We supply tooling to press brake users, and their operators lose time changing punches with screws and keys.
We need a hand-operated quick clamp that hangs under the ram and holds punches.

1. Volume: 1,500 a year, mid-priced.
2. Ram: each clamp hangs from a jaw 150 mm wide. The jaw takes a plate 13 mm thick, up to 35 mm above the ram's lower face, and has a lip 9 mm high and 3 mm deep, centred 9.5 mm above that face. The lower face is flat and 30 mm deep. Jaws sit at 250 mm centres, and neighbouring clamps must never touch.
3. Punches: European type. The tang is 13 ± 0.1 mm thick and 30 mm high, with the bend line 7 mm behind its back face. A groove 8 mm high and 3 mm deep faces the operator, 4 to 12 mm above the shoulder.
4. Height: 100 mm from ram to punch shoulder, adjustable on each clamp over at least 0.3 mm, readable to 0.025 mm or finer.
5. Bending load: 1,000 kN per metre.
6. Clamping: one hand, no tools, 150 N at most, at least 3 kN of grip on a 13 mm tang and 2.7 kN on the thinnest. When closed, leave 20 mm of room for gloved fingers.
7. Release: at least 0.4 mm of play on the tang, so that punches slide out sideways. A loose punch of up to 10 kg must stay hanging, with at least 1 mm of catch. Pushing a segment up from below must not drop those already hanging.
8. Mass: 7 kg at most, as one person fits it.
9. Duty: up to 30 punch changes a day, in oil mist and scale dust.
10. Making: we machine, turn, grind, weld and cut sheet ourselves. Regular suppliers cast, forge, stamp, extrude, mould plastics and rubber, coil springs, heat-treat and coat.

The designer's answer:

**Keeping the bending load out of the clamp**

On a 150 mm holder, 1,000 kN/m is 150 kN. The clamp needs only a few kilonewtons, so I keep the two paths apart. The punch shoulder pushes on a tongue, the tongue is part of a solid body, and the body pushes on the ram. The tang has 2 mm of air above it.

The tongue is 14 mm thick and centred on the bend line: 150,000 / (14 × 150) = 71 N/mm². Higher up, the body is 27 mm thick and the load runs 6.5 mm off its middle. At the row of holes 65 mm up, 96 mm of width is left even if I count the counterbores as full depth. That gives 150,000 / (27 × 96) × (1 + 6 × 6.5 / 27) = 141 N/mm². Even trebled at a hole's edge, that is 423 N/mm²; alloy steel 42CrMo4 at 280 to 320 HB yields at about 650 or more, and 7 kg leaves room for solid steel.

A separate mounting plate, 13 mm thick, lies on the body's front and rises 30 mm past the ram face into the jaw. Its groove is 10 mm wide for the 9 mm lip, which leaves play for height adjustment.

**Trimming height under 150 kN**

Two jack screws would be simple, but two M16 threads would see 150,000 / (2 × 157) = 478 N/mm² and press on the ram at two points. Shims can't be adjusted in place. I use a long wedge between body and ram.

The slope decides how well it reads. At 1:40, 0.025 mm is only 1 mm of travel. At 1:100, 30 mm of travel gives just the 0.3 mm asked. I take 1:75: ticks 1.5 mm apart are worth 0.02 mm each, and the 29.9 mm that the slots allow gives 0.40 mm. The slope of 0.013 is far below friction, so the load can't drive the wedge out. At 180 mm long, it still covers the whole body at either end of its travel.

**Gripping a tang that is never quite 13 mm**

A cam pressing straight on the tang would have the fewest parts, but it would hold only the segment in front of it. Instead a front plate, 17 mm thick, rocks on three ball-headed pivot screws. The cam lifts its top, and a land across its full width closes on the tang. Cam and land each sit 20 mm from the pivot line, so the force passes over one to one, less friction.

The cam has a 13 mm radius and a 2 mm throw. The lever swings 80 degrees. The first part of the lift, 0.97 mm, closes the jaw; the last 0.5 mm builds force. If that half millimetre had to come from bending steel, a small change in the tang would change the grip a great deal. So the cam bears on a seat with springs behind it.

A coil spring in the same 23 mm bore fails: 5 mm wire on a 17 mm mean diameter at 4.4 kN sees 8 × 4,430 × 17 / (π × 5³) = 1,530 N/mm², and fewer than four coils fit. Sixteen disc springs, in four packs of four, do fit. Each gives 1,520 N at 0.3375 mm. Taken as linear and set at 0.12 mm, they push 4 × 1,520 × 0.12 / 0.3375 ≈ 2.2 kN; with the lever shut they stand at 0.247 mm and push about 4.4 kN. The rate is 4.5 kN/mm, so a tang 0.1 mm off size changes the cam load by 0.45 kN. I estimate 3.3 kN at the land after friction.

The hand works 86.5 mm from the pin. At the hardest point the cam carries 3.8 kN: 3,800 × (0.75 + 0.1 × 19) / 86.5 ≈ 116 N with greased faces. I allow 120 N for the losses left out. The cam stops 5 degrees past its high point with a flat on the seat, so the spring load helps to keep it shut.

Contact pressure under the cam is about 1,000 N/mm² (4.4 kN on a 13 mm radius, 12 mm wide). The seat is therefore a separate piece of tool steel O1, to be hardened. The lever is so far specified at only 280 to 320 HB, soft for a sliding cam; its track must be induction-hardened before release. Two threaded plugs behind the springs set the grip on a gauge tang and lock it.

Two return springs, 7 mm below the pivots, open the jaw. The plate stands 2 mm off the mounting plate, and its top comes 1.3 mm closer as it rocks.

**Not dropping the punch**

One sprung bar in the punch groove would catch everything, but any segment pushed up would drive it back and release the rest. I split it into four strips, each with its own screw, sleeve and two springs. A 30-degree ramp lets a rising tang push a strip aside; its square upper edge carries the hanging punch.

**Making it**

At 1,500 a year I mill body, mounting plate, wedge, front plate and strips from bar, which needs no dies. The large pieces come pre-hardened, so no heat treatment distorts them afterwards. Steps are open, slot ends round, and the load faces are ground.

The lever is cranked and has stop ribs on both flanks, so it is investment cast in 42CrMo4. Then its bore and cam are machined, it is hardened and tempered, the cam track is induction-hardened, and the bore is ground. Its grip is PVC, moulded over the arm. Pivot screws, seat, plugs and sleeves are turned. The steel pieces we make are blackened. The small coil springs come from a spring maker.

Cap screws, washers, dowels, disc springs, their hard support washer and the lever pin are bought. The pin is an 8 mm hardened dowel with a pulling thread, so the lever can be changed.

**Putting it together**

Dowels go into the body, then the mounting plate and its two screws. From behind follow the seat, greased discs, washer and plugs. The wedge and the return springs go on next. On the bench, the front plate gets its lever, pin, strip springs, strips and sleeves. It is then laid on, and the pivot screws are tightened from behind. Last, the plugs are set on the gauge tang.

**Against the brief**

- Ram fit: met. The plate uses 30 of the 35 mm above the ram face. With neighbouring wedges run out toward each other, the clamps need 210 mm of the 250 mm pitch. The shut lever reaches about 27 mm past the holder's side, which is inside that.
- Height: met, 99.84 to 100.24 mm; the 0.02 mm ticks cover 99.86 to 100.20 mm of it.
- Bending load: met by the sums above; a proof load is still to be run.
- Grip: to be tested. I expect 3.3 kN on a 13 mm tang and about 3.0 kN on a 12.9 mm one. Side by side, they are a miss: the stiff land stops on the thicker tang, 0.1 mm short of the thinner, which then only hangs on its strips. Before release the land must be made to yield segment by segment; the model's is still solid.
- Hand force: to be tested. I expect 120 N, and about 135 N on a thick tang. Run dry, it would rise to about 180 N and miss the limit, so the clamp depends on its grease, and a greasing interval must be set from the wear test.
- Finger room: met, about 25 mm for the 20 asked.
- Play when released: met, 0.6 mm at the tightest edge of the land and 0.5 mm on a thick tang; 0.4 mm is needed.
- Catch: met, 1.6 mm, or 1.5 mm on a thin tang, over a minimum of 1 mm. Holding 10 kg is to be tested.
- Pushing segments up: missed in one case. A narrow segment that hangs only on strips covered by the rising one is let go; beside it, the next must be slid in sideways. A falling punch can injure a hand, so before release the four strips must give way to a row of sprung catches, narrow enough that even the narrowest segment keeps one that the rising punch can't reach. The model still has the four strips.
- Mass: met, 5.6 kg of 7.
- Duty: wear over 30 changes a day is to be tested; the plugs take it up. Cam and strips lie open to oil mist and scale dust, so the test must include both; if they jam, they need covers.
- Volume: the processes suit 1,500 a year.
- Price: not costed; whether it is mid-priced must be worked out before release.

Two more points stay open. Closing the clamp leaves a hanging punch about 0.4 mm below its seat, so a light ram stroke must finish the job; the buyer has yet to say if that suits. And a forward pull of about 34 N m on a punch, an estimate, starts to prise the jaw open. I must ask what pull occurs in use; if it is more, the land must reach lower on the tang.

design.py (build123d, millimetres) builds the pieces and their assembly, and ends with product, the parts list, where each made piece names the folder of its shop programs. Its other words: bodies: what moves as one, the first standing still; joins: how the copies of a body hold; joints: a tree, each at 0 in the pose drawn; holds_by: the pair that keeps a setting, or hand, or load; stops: copies that meet at the end of a range; followers: pushed along until they touch; springs: their two ends; order: each copy with the way it comes from, and how far; show: about six seconds of the product at work; stands: false if it is held, hung or bolted down; mounted: what a wall, door or bench holds; part_of: the larger machine; yearly: how many are made in a year; spec: the ratings, loads, sizes and flows of such a product.

FILE: design.py
"""x runs along the ram, y from the punch's shoulder toward the ram, z toward the operator.
A released punch hangs on the safety strips and is slid out sideways; a clamped one is seated by a light stroke of the ram.
Cam, lever pin, pivot seats and disc springs are assembled with MoS2 extreme-pressure grease (friction 0.1)."""
from math import atan2, cos, degrees, radians, sin, sqrt, tan

from build123d import *


WIDTH = 150
HEIGHT = 100  # from the punch's shoulder to the ram
EDGE = 0.5  # chamfer
DRILL_POINT = 0.3  # length of a drill's cone, in diameters

# Euro punch: tang 13 x 30, bend line 7 behind its back face
TANG_T, TANG_H, BEND_LINE = 13, 30, 7

# Body
BODY_T = 27
TONGUE_T = 2 * BEND_LINE
TONGUE_H, TONGUE_ROOT_R = 34, 3
BODY_SCREW_PITCH, BODY_SCREW_Y = 90, 65
BODY_SCREWS = [(k * BODY_SCREW_PITCH, BODY_SCREW_Y) for k in (-0.5, 0.5)]
BODY_SCREW_BORE_D, BODY_SCREW_BORE_DEPTH = 15, 9
DOWEL_PITCH, DOWEL_Y, DOWEL_D, DOWEL_L = 128, 55, 6, 20  # they locate the mounting plate
DOWELS = [(k * DOWEL_PITCH, DOWEL_Y) for k in (-0.5, 0.5)]
DOWEL_TIGHT_D, DOWEL_SLIP_D = DOWEL_D - 0.015, DOWEL_D + 0.03  # in the body, in the mounting plate

# Threads: major diameter, pitch, tap drill, clearance hole
M3, M3_PITCH, M3_CORE = 3, 0.5, 2.5
M8, M8_PITCH, M8_CORE, M8_CLEAR = 8, 1.25, 6.8, 9
M10, M10_PITCH, M10_CORE = 10, 1.5, 8.5
M24, M24_PITCH, M24_CORE = 24, 1, 23

# Mounting plate
MOUNT_T = TANG_T
MOUNT_BOTTOM = TANG_H + 2
MOUNT_TOP = 130
JAW_GROOVE_Y, JAW_GROOVE_W, JAW_GROOVE_DEPTH = 109.5, 10, 3.5  # takes the lip of the ram's jaw
SLOT_PITCH, SLOT_Y, SLOT_L, SLOT_W = 75, 89.5, 38, 9
SLOTS = [(-SLOT_PITCH / 2, SLOT_Y), (SLOT_PITCH / 2, SLOT_Y)]

# Wedge: its flat top bears on the ram; one tick is 0.02 of height
WEDGE_H = 20  # at the thick end
WEDGE_L, WEDGE_SLOPE = 180, 1 / 75
WEDGE_SET = 14  # to the right of its middle place
TICKS, TICK_PITCH, TICK_FIRST, TICK_MARGIN = 11, 1.5, 72, 2  # read at the mounting plate's right side: more height
LEFT_TICKS = 8  # read at its left side: less height
TICK_SHORT, TICK_LONG, TICK_DEPTH = 3.5, 6, 0.25
WEDGE_ZERO = WIDTH / 2 - TICK_FIRST  # both long ticks line up at HEIGHT, which trims from -0.16 to +0.24
WEDGE_TOP = HEIGHT - (WEDGE_SET - WEDGE_ZERO) * WEDGE_SLOPE
WEDGE_SCREW_Y = SLOT_Y - WEDGE_SET * WEDGE_SLOPE
WEDGE_HOLES = [(x, WEDGE_SCREW_Y - WEDGE_TOP) for x, _ in SLOTS]
WEDGE_THREAD_DEPTH, WEDGE_DRILL_DEPTH = 14, 18
WASHER_T = 1.6

# Front plate: on a tang it stands parallel to the body, as here, so that land and cam bear over their whole width
PLATE_T, PLATE_GAP = 17, 2
SHOULDER_Y, SHOULDER_X, SHOULDER_R = 64, 57, 12
CROWN_Y, CROWN_X = 78, 36
BEVEL_Y, BEVEL_DROP = 15, 5
BEVEL_ANGLE = degrees(atan2(BEVEL_DROP, BEVEL_Y))
CAM_Y, CAM_SLOT_L, CAM_SLOT_W = 65, 52, 12.5
LAND_Y, LAND_W, LAND_H = 25, 8, PLATE_GAP  # grips the tang above its groove, and opens 0.6 to 0.9

# Pivots: three ball heads in conical seats; their shoulders are drawn tight on the body's ground face with 18 Nm
PIVOT_PITCH, PIVOT_Y = 48, 45
PIVOTS = [(k * PIVOT_PITCH, PIVOT_Y) for k in (-1, 0, 1)]
PIVOT_HEAD_D, PIVOT_BORE_D, PIVOT_PROUD = 16, 19, 0.5
AXIS_DEPTH = 7  # ball centres and lever pin, under the plate's face
BALL_R, PIVOT_BORE_DEPTH, PIVOT_HOLE_D = 10, 13.5, 13
PIVOT_L, PIVOT_SHANK_D = 43, 12  # length from the ball's centre
RELIEF_D, RELIEF_W = 7.8, 3  # between thread and shoulder
PIVOT_KEY, PIVOT_KEY_DEPTH = 5, 6  # socket in the tail
PILOT_D, PILOT_DEPTH = 5.1, 7.5  # chip room under the socket
CONE_APEX_DEPTH = AXIS_DEPTH + BALL_R * sqrt(2)

# Return springs, below the pivots so that they open the jaw
RETURN_Y = 38
RETURN_SPRINGS = [(k * PIVOT_PITCH, RETURN_Y) for k in (-0.5, 0.5)]
RETURN_D, RETURN_WIRE, RETURN_COILS, RETURN_FREE = 8, 1, 6, 22
RETURN_POCKET_D, RETURN_IN_MOUNT, RETURN_IN_PLATE = 8.5, 10, 3
RETURN_FITTED = RETURN_IN_MOUNT + PLATE_GAP + RETURN_IN_PLATE

# Safety strips: springs push them into the Euro punch's groove, 8 x 3, taken to lie 4 to 12 above the shoulder
# Each screw has a strip of its own, so a segment that is pushed up leaves the other strips in their punches.
STRIP_Y, STRIP_PITCH = 7, 40
STRIP_SCREW_X = [k * STRIP_PITCH for k in (-1.5, -0.5, 0.5, 1.5)]
STRIP_BORE_D, STRIP_BORE_DEPTH, STRIP_RIM_D = 8.5, 8, 9.6
STRIP_RIMS = [(x, (STRIP_Y - BEVEL_Y) / cos(radians(BEVEL_ANGLE))) for x in STRIP_SCREW_X]  # from the bevel's upper edge
STRIP_GROOVE_Y, STRIP_GROOVE_W, STRIP_GROOVE_DEPTH = 7.8, 8, 6.5
STRIP_L, END_STRIP_L, STRIP_CORNER_R = STRIP_PITCH - 0.6, WIDTH - 3 * STRIP_PITCH, 1
STRIP_W, STRIP_T, STRIP_TRAVEL = 7.8, 7.9, 3.5  # 2.9 in the groove when shut, 1.6 when open
LEAD_IN_W, LEAD_IN_ANGLE = 5.5, 30
STRIP_SPRING_PITCH = 20
STRIP_SPRINGS = [(x + k * STRIP_SPRING_PITCH, STRIP_GROOVE_Y) for x in STRIP_SCREW_X for k in (-0.5, 0.5)]
STRIP_SPRING_D, STRIP_WIRE, STRIP_COILS, STRIP_FREE = 5, 0.4, 6, 12
STRIP_POCKET_D, STRIP_POCKET_DEPTH = 5.5, 5
STRIP_FITTED = STRIP_TRAVEL + STRIP_POCKET_DEPTH

# Strip sleeves: the screw draws its sleeve tight on the strip, and the collar sets the strip's reach
COLLAR_D, COLLAR_T = 7, 1
SLEEVE_D, SLEEVE_BORE_D, SLEEVE_HOLE_D = 5, 3.2, 5.4
SLEEVE_L = PLATE_T - STRIP_BORE_DEPTH - STRIP_GROOVE_DEPTH + STRIP_TRAVEL

# Lever: its angles count from square to the plate; shut, the grip stays 25 or more off the plate
LEVER_OPEN, LEVER_LEAN, LEVER_SHUT = -18, 15, 62
LEVER_T, LEVER_EDGE_R, CAM_R = 12, 1, 13
CAM_THROW, PAST_CENTRE = 2, 5
CAM_FLAT, CAM_TOE_R = 7.5, 2  # the track ends in a flat, which lies on the seat when shut
CAM_TOE_ANGLE = 2 * degrees(atan2(CAM_FLAT, CAM_R))
PIN_D, PIN_L, PIN_PULLER_D, PIN_PULLER_DEPTH = 8, 24, 5, 8  # ISO 8735 dowel, drawn out by its M5 thread
PIN_HOLE_D, LEVER_BORE_D = PIN_D - 0.015, PIN_D + 0.05  # the m6 pin is 0.006 to 0.03 tight in the plate, and runs in the lever
DEAD_CENTRE = radians(LEVER_SHUT - PAST_CENTRE)
CAM_CENTRE = (CAM_THROW * sin(DEAD_CENTRE), -CAM_THROW * cos(DEAD_CENTRE))
LEVER_L = 120  # from the pin to the tip
ARM_BACK, ARM_BELLY = -16, -6
ARM = [  # corners with their radii: up the belly, over the finger waves, down the back
    (7, 6, 2), (ARM_BELLY, 19, 9), (ARM_BELLY, 39.5, 3), (-10.5, 45, 3), (-8.5, 73, 14), (-11.3, 82, 8), (-7.5, 91.5, 6),
    (-10.5, 102, 8), (-8, 112, 6), (-9, LEVER_L, 3), (-16, LEVER_L, 3), (-16, 93, 100), (-18, 70, 100), (-18.5, 44, 3),
    (ARM_BACK, 38.5, 3), (ARM_BACK, 3, 6), (-6, -8, 2)]
RIB_BACK, RIB_W, RIB_END, RIB_H, RIB_R = -14, 6, 39, 4, 1.5
GRIP_START, GRIP_WALL, GRIP_EDGE_R, GRIP_DRAFT = 53, 1.6, 3.5, 1

# Cam seat: disc springs DIN 2093 A20, four packs of four, press its flange against the mounting plate with 2.3 kN.
# Once the jaw is on a tang the seat gives 0.5, the cam bears 4.5 kN and the land grips with 3.3 kN after friction, for 120 N at mid grip.
DISC_OD, DISC_ID, DISC_T, DISC_FREE_CONE = 20, 10.2, 1.1, 0.45
DISC_PACK, DISC_PACKS, DISC_PRELOAD = 4, 4, 0.12
SUPPORT_OD, SUPPORT_ID, SUPPORT_T = 22, 16, 1.5  # hard washer DIN 988 S under the springs
SEAT_BORE_D, SEAT_BORE_DEPTH, SEAT_HOLE_D = 21.5, 6, 16  # the reamed hole guides the post
SEAT_POST_D, SEAT_FLANGE_D, SEAT_FLANGE_T, SEAT_STEM_D, SEAT_ROOT_R = SEAT_HOLE_D - 0.05, 21, 3, 10, 0.5
CAM_RECESS_L, CAM_RECESS_W, CAM_RECESS_DEPTH = 34, 18, 3.5  # in the mounting plate, clears the cam's toe
# Two plugs: the inner one sets the grip on a gauge tang and takes up the discs' tolerance and wear, the outer one locks it
PLUG_T, PLUG_KEY, PLUG_PILOT_D, PLUG_CHAMFER, PLUG_THREAD_DEPTH = 4.5, 12, 12.2, 0.6, 14
DISC_CONE = DISC_FREE_CONE - DISC_PRELOAD
PACK_H = DISC_PACK * DISC_T + DISC_CONE
STACK_H = DISC_PACKS * PACK_H
SEAT_STEM_L = round(STACK_H + 1)

# Levels above the body's back
MOUNT_FACE = BODY_T + MOUNT_T
PLATE_BACK = MOUNT_FACE + PLATE_GAP
PLATE_FACE = PLATE_BACK + PLATE_T
AXIS_Z = PLATE_FACE - AXIS_DEPTH
PIVOT_SHANK_L = AXIS_Z - BODY_T
STRIP_BACK = PLATE_BACK + STRIP_GROOVE_DEPTH - STRIP_TRAVEL
SEAT_Z = BODY_T + SEAT_BORE_DEPTH - SEAT_FLANGE_T
PLUG_FACE = SEAT_Z - STACK_H - SUPPORT_T
SEAT_T = AXIS_Z - CAM_R - CAM_THROW * cos(DEAD_CENTRE - radians(LEVER_LEAN)) - SEAT_Z

ABOVE = (Align.CENTER, Align.CENTER, Align.MIN)
BELOW = (Align.CENTER, Align.CENTER, Align.MAX)


def wedge_height(x):
    """The wedge's height at x from its middle."""
    return WEDGE_H - (WEDGE_L / 2 - x) * WEDGE_SLOPE


def body_top(x):
    return HEIGHT - wedge_height(x - WEDGE_ZERO)


HALF = WIDTH / 2
BODY_OUTLINE = [(-HALF, 0), (HALF, 0), (HALF, body_top(HALF)), (-HALF, body_top(-HALF))]
WEDGE_OUTLINE = [(WEDGE_L / 2, 0), (-WEDGE_L / 2, 0), (-WEDGE_L / 2, -wedge_height(-WEDGE_L / 2)), (WEDGE_L / 2, -WEDGE_H)]
PLATE_OUTLINE = [(-HALF, 0), (HALF, 0), (HALF, SHOULDER_Y), (SHOULDER_X, SHOULDER_Y), (CROWN_X, CROWN_Y),
                 (-CROWN_X, CROWN_Y), (-SHOULDER_X, SHOULDER_Y), (-HALF, SHOULDER_Y)]
TICK_MARKS = [(way * (HALF + k * TICK_PITCH) - WEDGE_ZERO, TICK_SHORT if k else TICK_LONG)
              for way, count in ((1, TICKS), (-1, LEFT_TICKS)) for k in range(count)]


def make_body():
    with BuildPart() as body:
        with BuildSketch():
            Polygon(*BODY_OUTLINE, align=None)
        extrude(amount=BODY_T)
        with BuildSketch(Plane.YZ):  # the step behind the tongue
            RectangleRounded(2 * TONGUE_H, 2 * (BODY_T - TONGUE_T), TONGUE_ROOT_R)
        extrude(amount=HALF, both=True, mode=Mode.SUBTRACT)
        with Locations(*PIVOTS):
            Hole(M10 / 2)
        with Locations(*DOWELS):
            Hole(DOWEL_TIGHT_D / 2)
        with Locations((0, CAM_Y)), Locations(Rot(X=180)):  # for the disc springs and their plugs
            CounterBoreHole(M24_CORE / 2, M24 / 2, PLUG_THREAD_DEPTH)
        with Locations(*BODY_SCREWS), Locations(Rot(X=180)):
            CounterBoreHole(M8_CLEAR / 2, BODY_SCREW_BORE_D / 2, BODY_SCREW_BORE_DEPTH)
    return body.part


def make_mounting_plate():
    with BuildPart() as plate:
        with Locations((0, (MOUNT_BOTTOM + MOUNT_TOP) / 2)):
            Box(WIDTH, MOUNT_TOP - MOUNT_BOTTOM, MOUNT_T, align=ABOVE)
        with BuildSketch(), Locations(*SLOTS):
            SlotOverall(SLOT_L, SLOT_W)
        extrude(amount=MOUNT_T, mode=Mode.SUBTRACT)
        chamfer(plate.edges().group_by(Axis.Z)[-1], EDGE)
        with BuildSketch(Plane.XY.offset(MOUNT_T)), Locations((0, CAM_Y)):
            SlotOverall(CAM_RECESS_L, CAM_RECESS_W)
        extrude(amount=-CAM_RECESS_DEPTH, mode=Mode.SUBTRACT)
        with Locations(Plane.XY.offset(MOUNT_T)):
            with Locations((0, JAW_GROOVE_Y)):
                Box(WIDTH, JAW_GROOVE_W, JAW_GROOVE_DEPTH, align=BELOW, mode=Mode.SUBTRACT)
            with Locations(*DOWELS):
                Hole(DOWEL_SLIP_D / 2)
            with Locations(*PIVOTS):
                Hole(PIVOT_HOLE_D / 2)
            with Locations(*BODY_SCREWS):
                Hole(M8 / 2)
            with Locations(*RETURN_SPRINGS):
                Hole(RETURN_POCKET_D / 2, RETURN_IN_MOUNT)
        with Locations((0, CAM_Y)):  # its floor holds the cam seat's flange
            Hole(SEAT_BORE_D / 2, SEAT_BORE_DEPTH)
            with Locations(Location((0, 0, SEAT_BORE_DEPTH), (180, 0, 0))):
                CounterSinkHole(SEAT_HOLE_D / 2, SEAT_HOLE_D / 2 + SEAT_ROOT_R, counter_sink_angle=90)
    return plate.part


def make_wedge():
    with BuildPart() as wedge:
        with BuildSketch():
            Polygon(*WEDGE_OUTLINE, align=None)
        extrude(amount=BODY_T)
        with Locations(*[(x, y, BODY_T) for x, y in WEDGE_HOLES]):
            CounterBoreHole(M8_CORE / 2, M8 / 2, WEDGE_THREAD_DEPTH, WEDGE_DRILL_DEPTH)
            with Locations((0, 0, -WEDGE_DRILL_DEPTH)):
                Cone(0, M8_CORE / 2, DRILL_POINT * M8_CORE, align=BELOW, mode=Mode.SUBTRACT)
        for x, length in TICK_MARKS:  # engraved vees
            with BuildSketch(Plane.XZ.offset(TICK_MARGIN)), Locations((x, BODY_T)):
                RegularPolygon(TICK_DEPTH, 4)
            extrude(amount=length, mode=Mode.SUBTRACT)
    return wedge.part


def plate_outline():
    with BuildSketch() as outline:
        Polygon(*PLATE_OUTLINE, align=None)
        fillet(outline.vertices().filter_by(lambda v: abs(v.X) == SHOULDER_X), SHOULDER_R)
    return outline.sketch


def make_front_plate():
    outline = plate_outline()
    with BuildPart() as plate:
        extrude(outline, PLATE_T)
        with BuildSketch(), Locations((0, CAM_Y)):
            SlotOverall(CAM_SLOT_L, CAM_SLOT_W)
        extrude(amount=PLATE_T, mode=Mode.SUBTRACT)
        chamfer(plate.edges().group_by(Axis.Z)[-1], EDGE)
        with BuildSketch(Plane.YZ):  # bevel
            Polygon((0, PLATE_T - BEVEL_DROP), (BEVEL_Y, PLATE_T), (0, PLATE_T), align=None)
        extrude(amount=HALF, both=True, mode=Mode.SUBTRACT)
        with Locations((0, LAND_Y)):  # gripping land
            Box(WIDTH, LAND_W, LAND_H, align=BELOW)
        with Locations(*[(x, y, PLATE_T) for x, y in PIVOTS]):
            CounterSinkHole(PIVOT_BORE_D / 2, PIVOT_BORE_D / 2 + EDGE, PIVOT_BORE_DEPTH, 90)
            with Locations((0, 0, -PIVOT_BORE_DEPTH)):
                CounterSinkHole(PIVOT_HOLE_D / 2, CONE_APEX_DEPTH - PIVOT_BORE_DEPTH, counter_sink_angle=90)
        with Locations((0, STRIP_GROOVE_Y)):
            Box(WIDTH, STRIP_GROOVE_W, STRIP_GROOVE_DEPTH, align=ABOVE, mode=Mode.SUBTRACT)
        with Locations(*[(x, STRIP_Y, PLATE_T) for x in STRIP_SCREW_X]):
            CounterBoreHole(SLEEVE_HOLE_D / 2, STRIP_BORE_D / 2, STRIP_BORE_DEPTH)
        with Locations(Location((0, BEVEL_Y, PLATE_T), (BEVEL_ANGLE, 0, 0))), Locations(*STRIP_RIMS):
            Cone(0, STRIP_RIM_D / 2, STRIP_RIM_D / 2, align=BELOW, mode=Mode.SUBTRACT)
        with Locations(*STRIP_SPRINGS):
            Hole(STRIP_POCKET_D / 2, STRIP_GROOVE_DEPTH + STRIP_POCKET_DEPTH)
        with Locations(*RETURN_SPRINGS):
            Hole(RETURN_POCKET_D / 2, RETURN_IN_PLATE)
        with Locations(Location((0, CROWN_Y, PLATE_T - AXIS_DEPTH), (-90, 0, 0))):  # runs out in the middle counterbore
            Hole(PIN_HOLE_D / 2, CROWN_Y - PIVOT_Y)
    return plate.part


def arm_outline():
    with BuildSketch() as outline:
        Polygon(*[(x, y) for x, y, _ in ARM], align=None)
        for x, y, radius in ARM:
            fillet(outline.vertices().sort_by_distance((x, y, 0))[0], radius)
    return outline.sketch


def cam_outline():
    with BuildSketch() as outline:
        with Locations(Location(CAM_CENTRE, LEVER_SHUT)):
            Circle(CAM_R)
            Polygon((0, 0), (0, -CAM_R), (CAM_FLAT, -CAM_R), Vector(0, -CAM_R).rotate(Axis.Z, CAM_TOE_ANGLE), align=None)
        fillet(outline.vertices().sort_by_distance(CAM_CENTRE)[-1], CAM_TOE_R)
    return outline.sketch


def make_lever():
    outline, cam = arm_outline(), cam_outline()
    with BuildPart() as lever:
        extrude(outline, LEVER_T / 2, both=True)
        fillet(lever.faces().filter_by(Axis.Z).edges(), LEVER_EDGE_R)
        extrude(cam, LEVER_T / 2, both=True)
        with BuildSketch() as rib:  # on both flanks; its foot stands on the plate when the lever is open
            with Locations((RIB_BACK, 0)):
                Rectangle(RIB_W, RIB_END, align=Align.MIN)
            split(bisect_by=Plane.ZX.rotated((0, 0, LEVER_OPEN)).offset(AXIS_DEPTH))
            fillet(rib.vertices(), RIB_R)
        extrude(amount=LEVER_T / 2 + RIB_H, both=True)
        rib_a, flank_a, flank_b, rib_b = lever.faces().filter_by(Axis.Z).sort_by(Axis.Z)
        rims = [rib_a, rib_b, *flank_a.inner_wires(), *flank_b.inner_wires()]
        fillet([edge for rim in rims for edge in rim.edges()], RIB_R / 2)
        Hole(LEVER_BORE_D / 2)
    return lever.part


def grip_form():
    """The grip's outside, an even coat round the arm."""
    outline = arm_outline()
    with BuildPart() as form:
        with BuildSketch():
            add(outline)
            offset(amount=GRIP_WALL)
        extrude(amount=LEVER_T / 2 + GRIP_WALL, both=True, taper=GRIP_DRAFT)
        split(bisect_by=Plane.ZX.offset(GRIP_START))
        fillet(form.faces().filter_by(Axis.Z).edges().filter_by(lambda e: e.center().Y > GRIP_START + EDGE), GRIP_EDGE_R)
    return form.part


def make_grip():
    form, lever = grip_form(), make_lever()
    with BuildPart() as grip:
        add(form)
        add(lever, mode=Mode.SUBTRACT)
    return grip.part


def make_pivot_screw():
    head_r, shank_r, top = PIVOT_HEAD_D / 2, PIVOT_SHANK_D / 2, AXIS_DEPTH + PIVOT_PROUD
    rim, neck = (head_r, -sqrt(BALL_R**2 - head_r**2)), (shank_r, -sqrt(BALL_R**2 - shank_r**2))
    with BuildPart() as screw:
        with BuildSketch(Plane.XZ):
            with BuildLine():
                Polyline(rim, (head_r, top), (0, top), (0, -PIVOT_L), (M10 / 2, -PIVOT_L), (M10 / 2, -PIVOT_SHANK_L), (shank_r, -PIVOT_SHANK_L), neck)
                RadiusArc(neck, rim, -BALL_R)
            make_face()
            with Locations((RELIEF_D / 2, -PIVOT_SHANK_L)):
                Rectangle(M10, RELIEF_W, align=(Align.MIN, Align.MAX), mode=Mode.SUBTRACT)
        revolve(axis=Axis.Z)
        chamfer(screw.edges().sort_by(Axis.Z)[-1], EDGE)
        chamfer(screw.edges().sort_by(Axis.Z)[0], 2 * EDGE)
        with BuildSketch(Plane.XY.offset(-PIVOT_L)):
            RegularPolygon(PIVOT_KEY / 2, 6, major_radius=False)
        extrude(amount=PIVOT_KEY_DEPTH, mode=Mode.SUBTRACT)
        with Locations((0, 0, -PIVOT_L)):
            Hole(PILOT_D / 2, PILOT_DEPTH)
            with Locations((0, 0, PILOT_DEPTH)):
                Cone(PILOT_D / 2, 0, DRILL_POINT * PILOT_D, align=ABOVE, mode=Mode.SUBTRACT)
    return screw.part


def make_cam_seat():
    with BuildPart() as seat:
        Cylinder(SEAT_FLANGE_D / 2, SEAT_FLANGE_T, align=ABOVE)
        Cylinder(SEAT_POST_D / 2, SEAT_T, align=ABOVE)
        Cylinder(SEAT_STEM_D / 2, SEAT_STEM_L, align=BELOW)
        tip, under, over, top = seat.edges().filter_by(GeomType.CIRCLE).group_by(Axis.Z)
        fillet([step.sort_by(SortBy.RADIUS)[0] for step in (under, over)], SEAT_ROOT_R)
        chamfer(tip + top, EDGE)
    return seat.part


def make_spring_plug():
    with BuildPart() as plug:
        Cylinder(M24 / 2, PLUG_T, align=BELOW)
        chamfer(plug.edges().filter_by(GeomType.CIRCLE), PLUG_CHAMFER)
        Hole(PLUG_PILOT_D / 2)
        with BuildSketch():
            RegularPolygon(PLUG_KEY / 2, 6, major_radius=False)
        extrude(amount=-PLUG_T, mode=Mode.SUBTRACT)
    return plug.part


def make_safety_strip(length=STRIP_L):
    side, rise = STRIP_W / 2, LEAD_IN_W * tan(radians(LEAD_IN_ANGLE))
    with BuildPart() as strip:
        with BuildSketch():
            RectangleRounded(length, STRIP_W, STRIP_CORNER_R)
        extrude(amount=-STRIP_T)
        with BuildSketch(Plane.YZ):  # a rising tang pushes the lead-in aside
            Polygon((-side, rise - STRIP_T), (-side, -STRIP_T), (LEAD_IN_W - side, -STRIP_T), align=None)
        extrude(amount=length, both=True, mode=Mode.SUBTRACT)
        with Locations((0, STRIP_Y - STRIP_GROOVE_Y)):
            Hole(M3 / 2)
    return strip.part


def make_end_strip():
    return make_safety_strip(END_STRIP_L)


def make_strip_sleeve():
    with BuildPart() as sleeve:
        Cylinder(COLLAR_D / 2, COLLAR_T, align=ABOVE)
        Cylinder(SLEEVE_D / 2, SLEEVE_L, align=BELOW)
        Hole(SLEEVE_BORE_D / 2)
    return sleeve.part


def ring(outer, inner, height):
    with BuildPart() as tube:
        Cylinder(outer / 2, height, align=ABOVE)
        Hole(inner / 2)
    return tube.part


def make_return_spring():
    return ring(RETURN_D, RETURN_D - 2 * RETURN_WIRE, RETURN_FITTED)


def make_strip_spring():
    return ring(STRIP_SPRING_D, STRIP_SPRING_D - 2 * STRIP_WIRE, STRIP_FITTED)


def make_cap_screw(d, length, head_d, key):
    """ISO 4762."""
    with BuildPart() as screw:
        Cylinder(head_d / 2, d, align=ABOVE)
        fillet(screw.edges().sort_by(Axis.Z)[-1], d / 10)
        Cylinder(d / 2, length, align=BELOW)
        chamfer(screw.edges().sort_by(Axis.Z)[0], d / 10)
        with BuildSketch(Plane.XY.offset(d)):
            RegularPolygon(key / 2, 6, major_radius=False)
        extrude(amount=-0.55 * d, mode=Mode.SUBTRACT)
    return screw.part


def make_washer():
    """ISO 7089 M8."""
    return ring(16, 8.4, WASHER_T)


def make_dowel(d=DOWEL_D, length=DOWEL_L, lead_angle=15):
    """ISO 8734."""
    lead = d / 5
    with BuildPart() as pin:
        Cone(d / 2 - lead * tan(radians(lead_angle)), d / 2, lead, align=ABOVE)
        with Locations((0, 0, lead)):
            Cylinder(d / 2, length - lead, align=ABOVE)
        fillet(pin.edges().sort_by(Axis.Z)[-1], EDGE)
    return pin.part


def make_lever_pin():
    """ISO 8735."""
    dowel = make_dowel(PIN_D, PIN_L)
    with BuildPart() as pin:
        add(dowel)
        with Locations((0, 0, PIN_L)):
            Hole(PIN_PULLER_D / 2, PIN_PULLER_DEPTH)
    return pin.part


def make_disc_spring():
    """As preloaded."""
    with BuildPart() as disc:
        with BuildSketch(Plane.XZ):
            Polygon((DISC_OD / 2, 0), (DISC_OD / 2, DISC_T), (DISC_ID / 2, DISC_CONE + DISC_T), (DISC_ID / 2, DISC_CONE), align=None)
        revolve(axis=Axis.Z)
    return disc.part


if __name__ == "__main__":
    body_screw, wedge_screw = make_cap_screw(M8, 30, 13, 6), make_cap_screw(M8, 25, 13, 6)
    pivot, dowel, disc, plug = make_pivot_screw(), make_dowel(), make_disc_spring(), make_spring_plug()
    washer, strip_screw = make_washer(), make_cap_screw(M3, 12, 5.5, 2.5)
    strip, end_strip, sleeve = make_safety_strip(), make_end_strip(), make_strip_sleeve()
    return_spring, strip_spring = make_return_spring(), make_strip_spring()
    on_pin = Location((0, CAM_Y, AXIS_Z), (90, 0, -LEVER_LEAN))
    on_slope, flip = Pos(WEDGE_SET, WEDGE_TOP, 0), Rot(X=180)
    inverted = Pos(0, 0, DISC_T + DISC_CONE) * flip
    packs = [(Pos(0, CAM_Y, PLUG_FACE + SUPPORT_T + k * PACK_H), inverted if k % 2 else Location()) for k in range(DISC_PACKS)]
    assembly = Compound(children=[
        Location() * make_body(),  # Body-1
        *[Pos(x, y, BODY_T - 2 * DOWEL_D) * dowel for x, y in DOWELS],  # Dowel
        Pos(0, 0, BODY_T) * make_mounting_plate(),  # Mounting plate-1
        *[Pos(x, y, BODY_SCREW_BORE_DEPTH) * flip * body_screw for x, y in BODY_SCREWS],  # Body screw
        on_slope * make_wedge(),  # Wedge-1
        *[on_slope * Pos(x, y, MOUNT_FACE) * washer for x, y in WEDGE_HOLES],  # Washer
        *[on_slope * Pos(x, y, MOUNT_FACE + WASHER_T) * wedge_screw for x, y in WEDGE_HOLES],  # Wedge screw
        *[Pos(0, CAM_Y, PLUG_FACE - k * PLUG_T) * plug for k in range(2)],  # Spring plug
        Pos(0, CAM_Y, PLUG_FACE) * ring(SUPPORT_OD, SUPPORT_ID, SUPPORT_T),  # Support washer-1
        *[pack * Pos(0, 0, k * DISC_T) * turn * disc for pack, turn in packs for k in range(DISC_PACK)],  # Disc spring
        Pos(0, CAM_Y, SEAT_Z) * make_cam_seat(),  # Cam seat-1
        *[Pos(x, y, MOUNT_FACE - RETURN_IN_MOUNT) * return_spring for x, y in RETURN_SPRINGS],  # Return spring
        Pos(0, 0, PLATE_BACK) * make_front_plate(),  # Front plate-1
        *[Pos(x, STRIP_GROOVE_Y, STRIP_BACK) * strip for x in STRIP_SCREW_X[1:3]],  # Safety strip
        *[Pos(x, STRIP_GROOVE_Y, STRIP_BACK) * end_strip for x in STRIP_SCREW_X[::3]],  # End strip
        *[Pos(x, y, STRIP_BACK) * strip_spring for x, y in STRIP_SPRINGS],  # Strip spring
        *[Pos(x, STRIP_Y, STRIP_BACK + SLEEVE_L) * sleeve for x in STRIP_SCREW_X],  # Strip sleeve
        *[Pos(x, STRIP_Y, STRIP_BACK + SLEEVE_L + COLLAR_T) * strip_screw for x in STRIP_SCREW_X],  # Strip screw
        on_pin * make_lever(),  # Lever-1
        on_pin * make_grip(),  # Grip-1
        Location((0, CROWN_Y - PIN_L, AXIS_Z), (-90, 0, 0)) * make_lever_pin(),  # Lever pin-1
        *[Pos(x, y, AXIS_Z) * pivot for x, y in PIVOTS],  # Pivot screw
    ])


def copies(name, count):
    return [f"{name}-{k + 1}" for k in range(count)]


def wedge_stop(way):
    """How far the wedge slides before its screws meet the round ends of the slots."""
    to_centre = way * (SLOT_L - SLOT_W) / 2 - WEDGE_SET
    off_line = SLOT_Y - WEDGE_SCREW_Y + to_centre * WEDGE_SLOPE
    return to_centre + way * sqrt(((SLOT_W - M8) / 2) ** 2 - off_line**2)


BLACK = "blackened steel"
STEEL = {"material": "alloy steel 42CrMo4", "finish": BLACK}  # hardened and tempered to 280 to 320 HB; the shoulder face bears 71 N/mm2
OPEN, SHUT = LEVER_OPEN - LEVER_LEAN, LEVER_SHUT - LEVER_LEAN
JAW_OPEN, JAW_SHUT = -2.2, 2.1  # empty, as far as the cam rocks it; a tang stops it at 0
WEDGE_LEFT, WEDGE_RIGHT = wedge_stop(-1), wedge_stop(1)
HAND_FORCE, GRIP_FORCE, RATED_FORCE = 150, 3000, 150000
FRONT, REAR, TOP = [0, 0, 1], [0, 0, -1], [0, 1, 0]
STRIPS = {"strip": "End strip-1", "strip 2": "Safety strip-1", "strip 3": "Safety strip-2", "strip 4": "End strip-2"}  # from the left

product = {
    "name": "Press brake quick clamp",
    "yearly": 1500,
    "part_of": "press brake",
    "pieces": {
        "Body": {"folder": "body", **STEEL,
                 "threads": [{"male": False, "d": M10, "pitch": M10_PITCH, "from": [x, y, 0], "to": [x, y, BODY_T]} for x, y in PIVOTS]
                 + [{"male": False, "d": M24, "pitch": M24_PITCH, "from": [0, CAM_Y, 0], "to": [0, CAM_Y, PLUG_THREAD_DEPTH]}]},
        "Mounting plate": {"folder": "mounting_plate", **STEEL},
        "Wedge": {"folder": "wedge", **STEEL},
        "Front plate": {"folder": "front_plate", **STEEL},
        "Safety strip": {"folder": "safety_strip", **STEEL},
        "End strip": {"folder": "end_strip", **STEEL},
        "Strip sleeve": {"folder": "strip_sleeve", "material": "free-cutting steel 11SMnPb30", "finish": BLACK},
        "Lever": {"folder": "lever", **STEEL},
        "Grip": {"folder": "grip", "material": "PVC", "finish": "#d8262c plastic"},
        "Pivot screw": {"folder": "pivot_screw", **STEEL,
                        "threads": [{"male": True, "d": M10, "pitch": M10_PITCH, "from": [0, 0, -PIVOT_L], "to": [0, 0, -PIVOT_SHANK_L - RELIEF_W]}]},
        "Cam seat": {"folder": "cam_seat", "material": "tool steel O1", "finish": BLACK},
        "Spring plug": {"folder": "spring_plug", **STEEL,
                        "threads": [{"male": True, "d": M24, "pitch": M24_PITCH, "from": [0, 0, 0], "to": [0, 0, -PLUG_T]}]},
        "Return spring": {"folder": "return_spring", "material": "spring steel", "finish": BLACK},
        "Strip spring": {"folder": "strip_spring", "material": "spring steel", "finish": BLACK},
        "Body screw": {"bought": "ISO4762 M8x30", "finish": BLACK},
        "Wedge screw": {"bought": "ISO4762 M8x25", "finish": BLACK},
        "Strip screw": {"bought": "ISO4762 M3x12", "finish": BLACK},
        "Washer": {"bought": "ISO7089 M8", "finish": BLACK},
        "Disc spring": {"bought": "disc spring DIN 2093 A, 20 x 10.2 x 1.1, 1520 N", "material": "spring steel 51CrV4", "finish": BLACK, "grams": 2},
        "Support washer": {"bought": "support washer DIN 988 S 16 x 22 x 1.5, 44 to 49 HRC", "material": "spring steel", "finish": "steel", "grams": 2},
        "Lever pin": {"bought": "hardened dowel pin 8 m6 x 24 with pulling thread, steel, ISO 8735", "material": "hardened steel, 60 HRC", "finish": "ground steel", "grams": 8.2},
        "Dowel": {"bought": "hardened dowel pin 6 m6 x 20, steel, ISO 8734", "material": "hardened steel, 60 HRC", "finish": "ground steel", "grams": 4.4},
    },
    "bodies": {
        # The cam seat gives on its springs when a tang is gripped; with the jaw empty it stands still
        "frame": ["Body-1", "Mounting plate-1", "Cam seat-1", *copies("Pivot screw", 3)],
        "wedge": ["Wedge-1", *copies("Wedge screw", 2), *copies("Washer", 2)],
        "jaw": ["Front plate-1", "Lever pin-1", *copies("Strip spring", 8)],
        "lever": ["Lever-1", "Grip-1"],
        **{name: [strip, f"Strip sleeve-{k}", f"Strip screw-{k}"] for k, (name, strip) in enumerate(STRIPS.items(), 1)},
    },
    "joins": [
        ["Lever pin-1", "Front plate-1", "press"],
        ["Grip-1", "Lever-1", "overmould"],
        *[[dowel, "Body-1", "press"] for dowel in copies("Dowel", 2)],
    ],
    "joints": [
        {"name": "jaw", "type": "hinge", "on": "frame", "moves": "jaw", "at": [0, PIVOT_Y, AXIS_Z], "axis": [1, 0, 0], "range": [JAW_OPEN, JAW_SHUT]},
        {"name": "lever", "type": "hinge", "on": "jaw", "moves": "lever", "at": [0, CAM_Y, AXIS_Z], "axis": TOP, "range": [OPEN, SHUT],
         "holds_by": ["Lever-1", "Cam seat-1"]},  # moved by hand both ways; shut, it lies past centre
        *[{"name": name, "type": "slide", "on": "jaw", "moves": name, "at": [x, STRIP_Y, STRIP_BACK], "axis": FRONT, "range": [0, STRIP_TRAVEL]}
          for name, x in zip(STRIPS, STRIP_SCREW_X)],
        {"name": "wedge", "type": "slide", "on": "frame", "moves": "wedge", "at": [WEDGE_SET, SLOT_Y, BODY_T], "axis": [1, -WEDGE_SLOPE, 0],
         "range": [WEDGE_LEFT, WEDGE_RIGHT], "holds_by": ["Washer-1", "Mounting plate-1"]},  # both screws are slackened first
    ],
    "followers": [{"joint": "jaw", "between": ["Lever-1", "Cam seat-1"], "toward": -1}],
    "stops": [
        {"joint": "lever", "at": OPEN, "between": ["Lever-1", "Front plate-1"]},
        {"joint": "lever", "at": SHUT, "between": ["Lever-1", "Cam seat-1"]},
        *[{"joint": name, "at": 0, "between": [f"Strip sleeve-{k}", "Front plate-1"]} for k, name in enumerate(STRIPS, 1)],
        *[{"joint": name, "at": STRIP_TRAVEL, "between": [strip, "Front plate-1"]} for name, strip in STRIPS.items()],
        {"joint": "wedge", "at": WEDGE_LEFT, "between": ["Wedge screw-1", "Mounting plate-1"]},
        {"joint": "wedge", "at": WEDGE_RIGHT, "between": ["Wedge screw-2", "Mounting plate-1"]},
    ],
    "springs": [
        *[{"copy": f"Return spring-{k + 1}", "from": ["frame", [x, y, MOUNT_FACE - RETURN_IN_MOUNT]], "to": ["jaw", [x, y, PLATE_BACK + RETURN_IN_PLATE]]}
          for k, (x, y) in enumerate(RETURN_SPRINGS)],
        *[{"copy": f"Strip spring-{k + 1}", "from": [list(STRIPS)[k // 2], [x, y, STRIP_BACK]], "to": ["jaw", [x, y, STRIP_BACK + STRIP_FITTED]]}
          for k, (x, y) in enumerate(STRIP_SPRINGS)],
    ],
    "order": [
        {"put": ["Body-1"]},
        {"put": copies("Dowel", 2), "from": FRONT, "travel": 20},
        {"put": ["Mounting plate-1"], "from": FRONT, "travel": 20},
        {"put": copies("Body screw", 2), "from": REAR, "travel": 45},
        *[{"put": [copy], "from": REAR, "travel": 45}  # greased
          for copy in ["Cam seat-1", *copies("Disc spring", DISC_PACKS * DISC_PACK)[::-1], "Support washer-1", *copies("Spring plug", 2)]],
        {"put": ["Wedge-1"], "from": TOP, "travel": 55},
        {"put": copies("Washer", 2), "from": FRONT, "travel": 10},
        {"put": copies("Wedge screw", 2), "from": FRONT, "travel": 35},
        {"put": copies("Return spring", 2), "from": FRONT, "travel": 20},
        {"group": "handle", "steps": [{"put": ["Lever-1"]}, {"put": ["Grip-1"], "from": FRONT, "travel": 60}]},
        {"group": "jaw", "steps": [
            {"put": ["Front plate-1"]},
            {"put": ["@handle"], "from": FRONT, "travel": 30},
            {"put": ["Lever pin-1"], "from": TOP, "travel": 30},  # into the greased lever, until the press's flat ram meets the plate
            {"put": copies("Strip spring", 8), "from": REAR, "travel": 20},
            {"put": list(STRIPS.values()), "from": REAR, "travel": 15},
            {"put": copies("Strip sleeve", 4), "from": FRONT, "travel": 20},
            {"put": copies("Strip screw", 4), "from": FRONT, "travel": 25}]},
        {"put": ["@jaw"], "from": FRONT, "travel": 30},  # cam and conical seats greased
        {"put": copies("Pivot screw", 3), "from": FRONT, "travel": 55},  # tightened from behind, by the socket in the tail
    ],
    "show": [
        {"move": {"lever": OPEN}, "seconds": 0.6},
        {"move": dict.fromkeys(STRIPS, STRIP_TRAVEL / 2), "seconds": 0.4},
        {"move": dict.fromkeys(STRIPS, 0), "seconds": 0.3},
        {"move": {"lever": SHUT}, "seconds": 1.5},
        {"move": {"wedge": WEDGE_LEFT}, "seconds": 1.2},
        {"move": {"wedge": 0}, "seconds": 1.2},
        {"move": {"lever": 0}, "seconds": 1},
    ],
    "stands": False,
    "mounted": ["Mounting plate-1", "Wedge-1"],  # the ram's jaw holds the plate; on the wedge the ram only bears
    "spec": {
        "size": [WEDGE_L, MOUNT_TOP, None],
        "grams": 5600,
        "mates": [["Body-1", "Euro clamp", [0, 0, BODY_T + TANG_T / 2], [0, -1, 0]]],  # the mouth between the body's tongue and the front plate
        # The travel is the empty jaw's, and the moment that on a tang
        "work": [{"drive": "lever", "by": "hand", "out": "jaw", "travel": JAW_SHUT - JAW_OPEN, "newtons": GRIP_FORCE * (PIVOT_Y - LAND_Y)}],
        "loads": [{"on": "Body-1", "newtons": RATED_FORCE, "way": TOP, "at": [0, 0, BODY_T - BEND_LINE]}, {"joint": "lever", "newtons": HAND_FORCE}],
    },
}
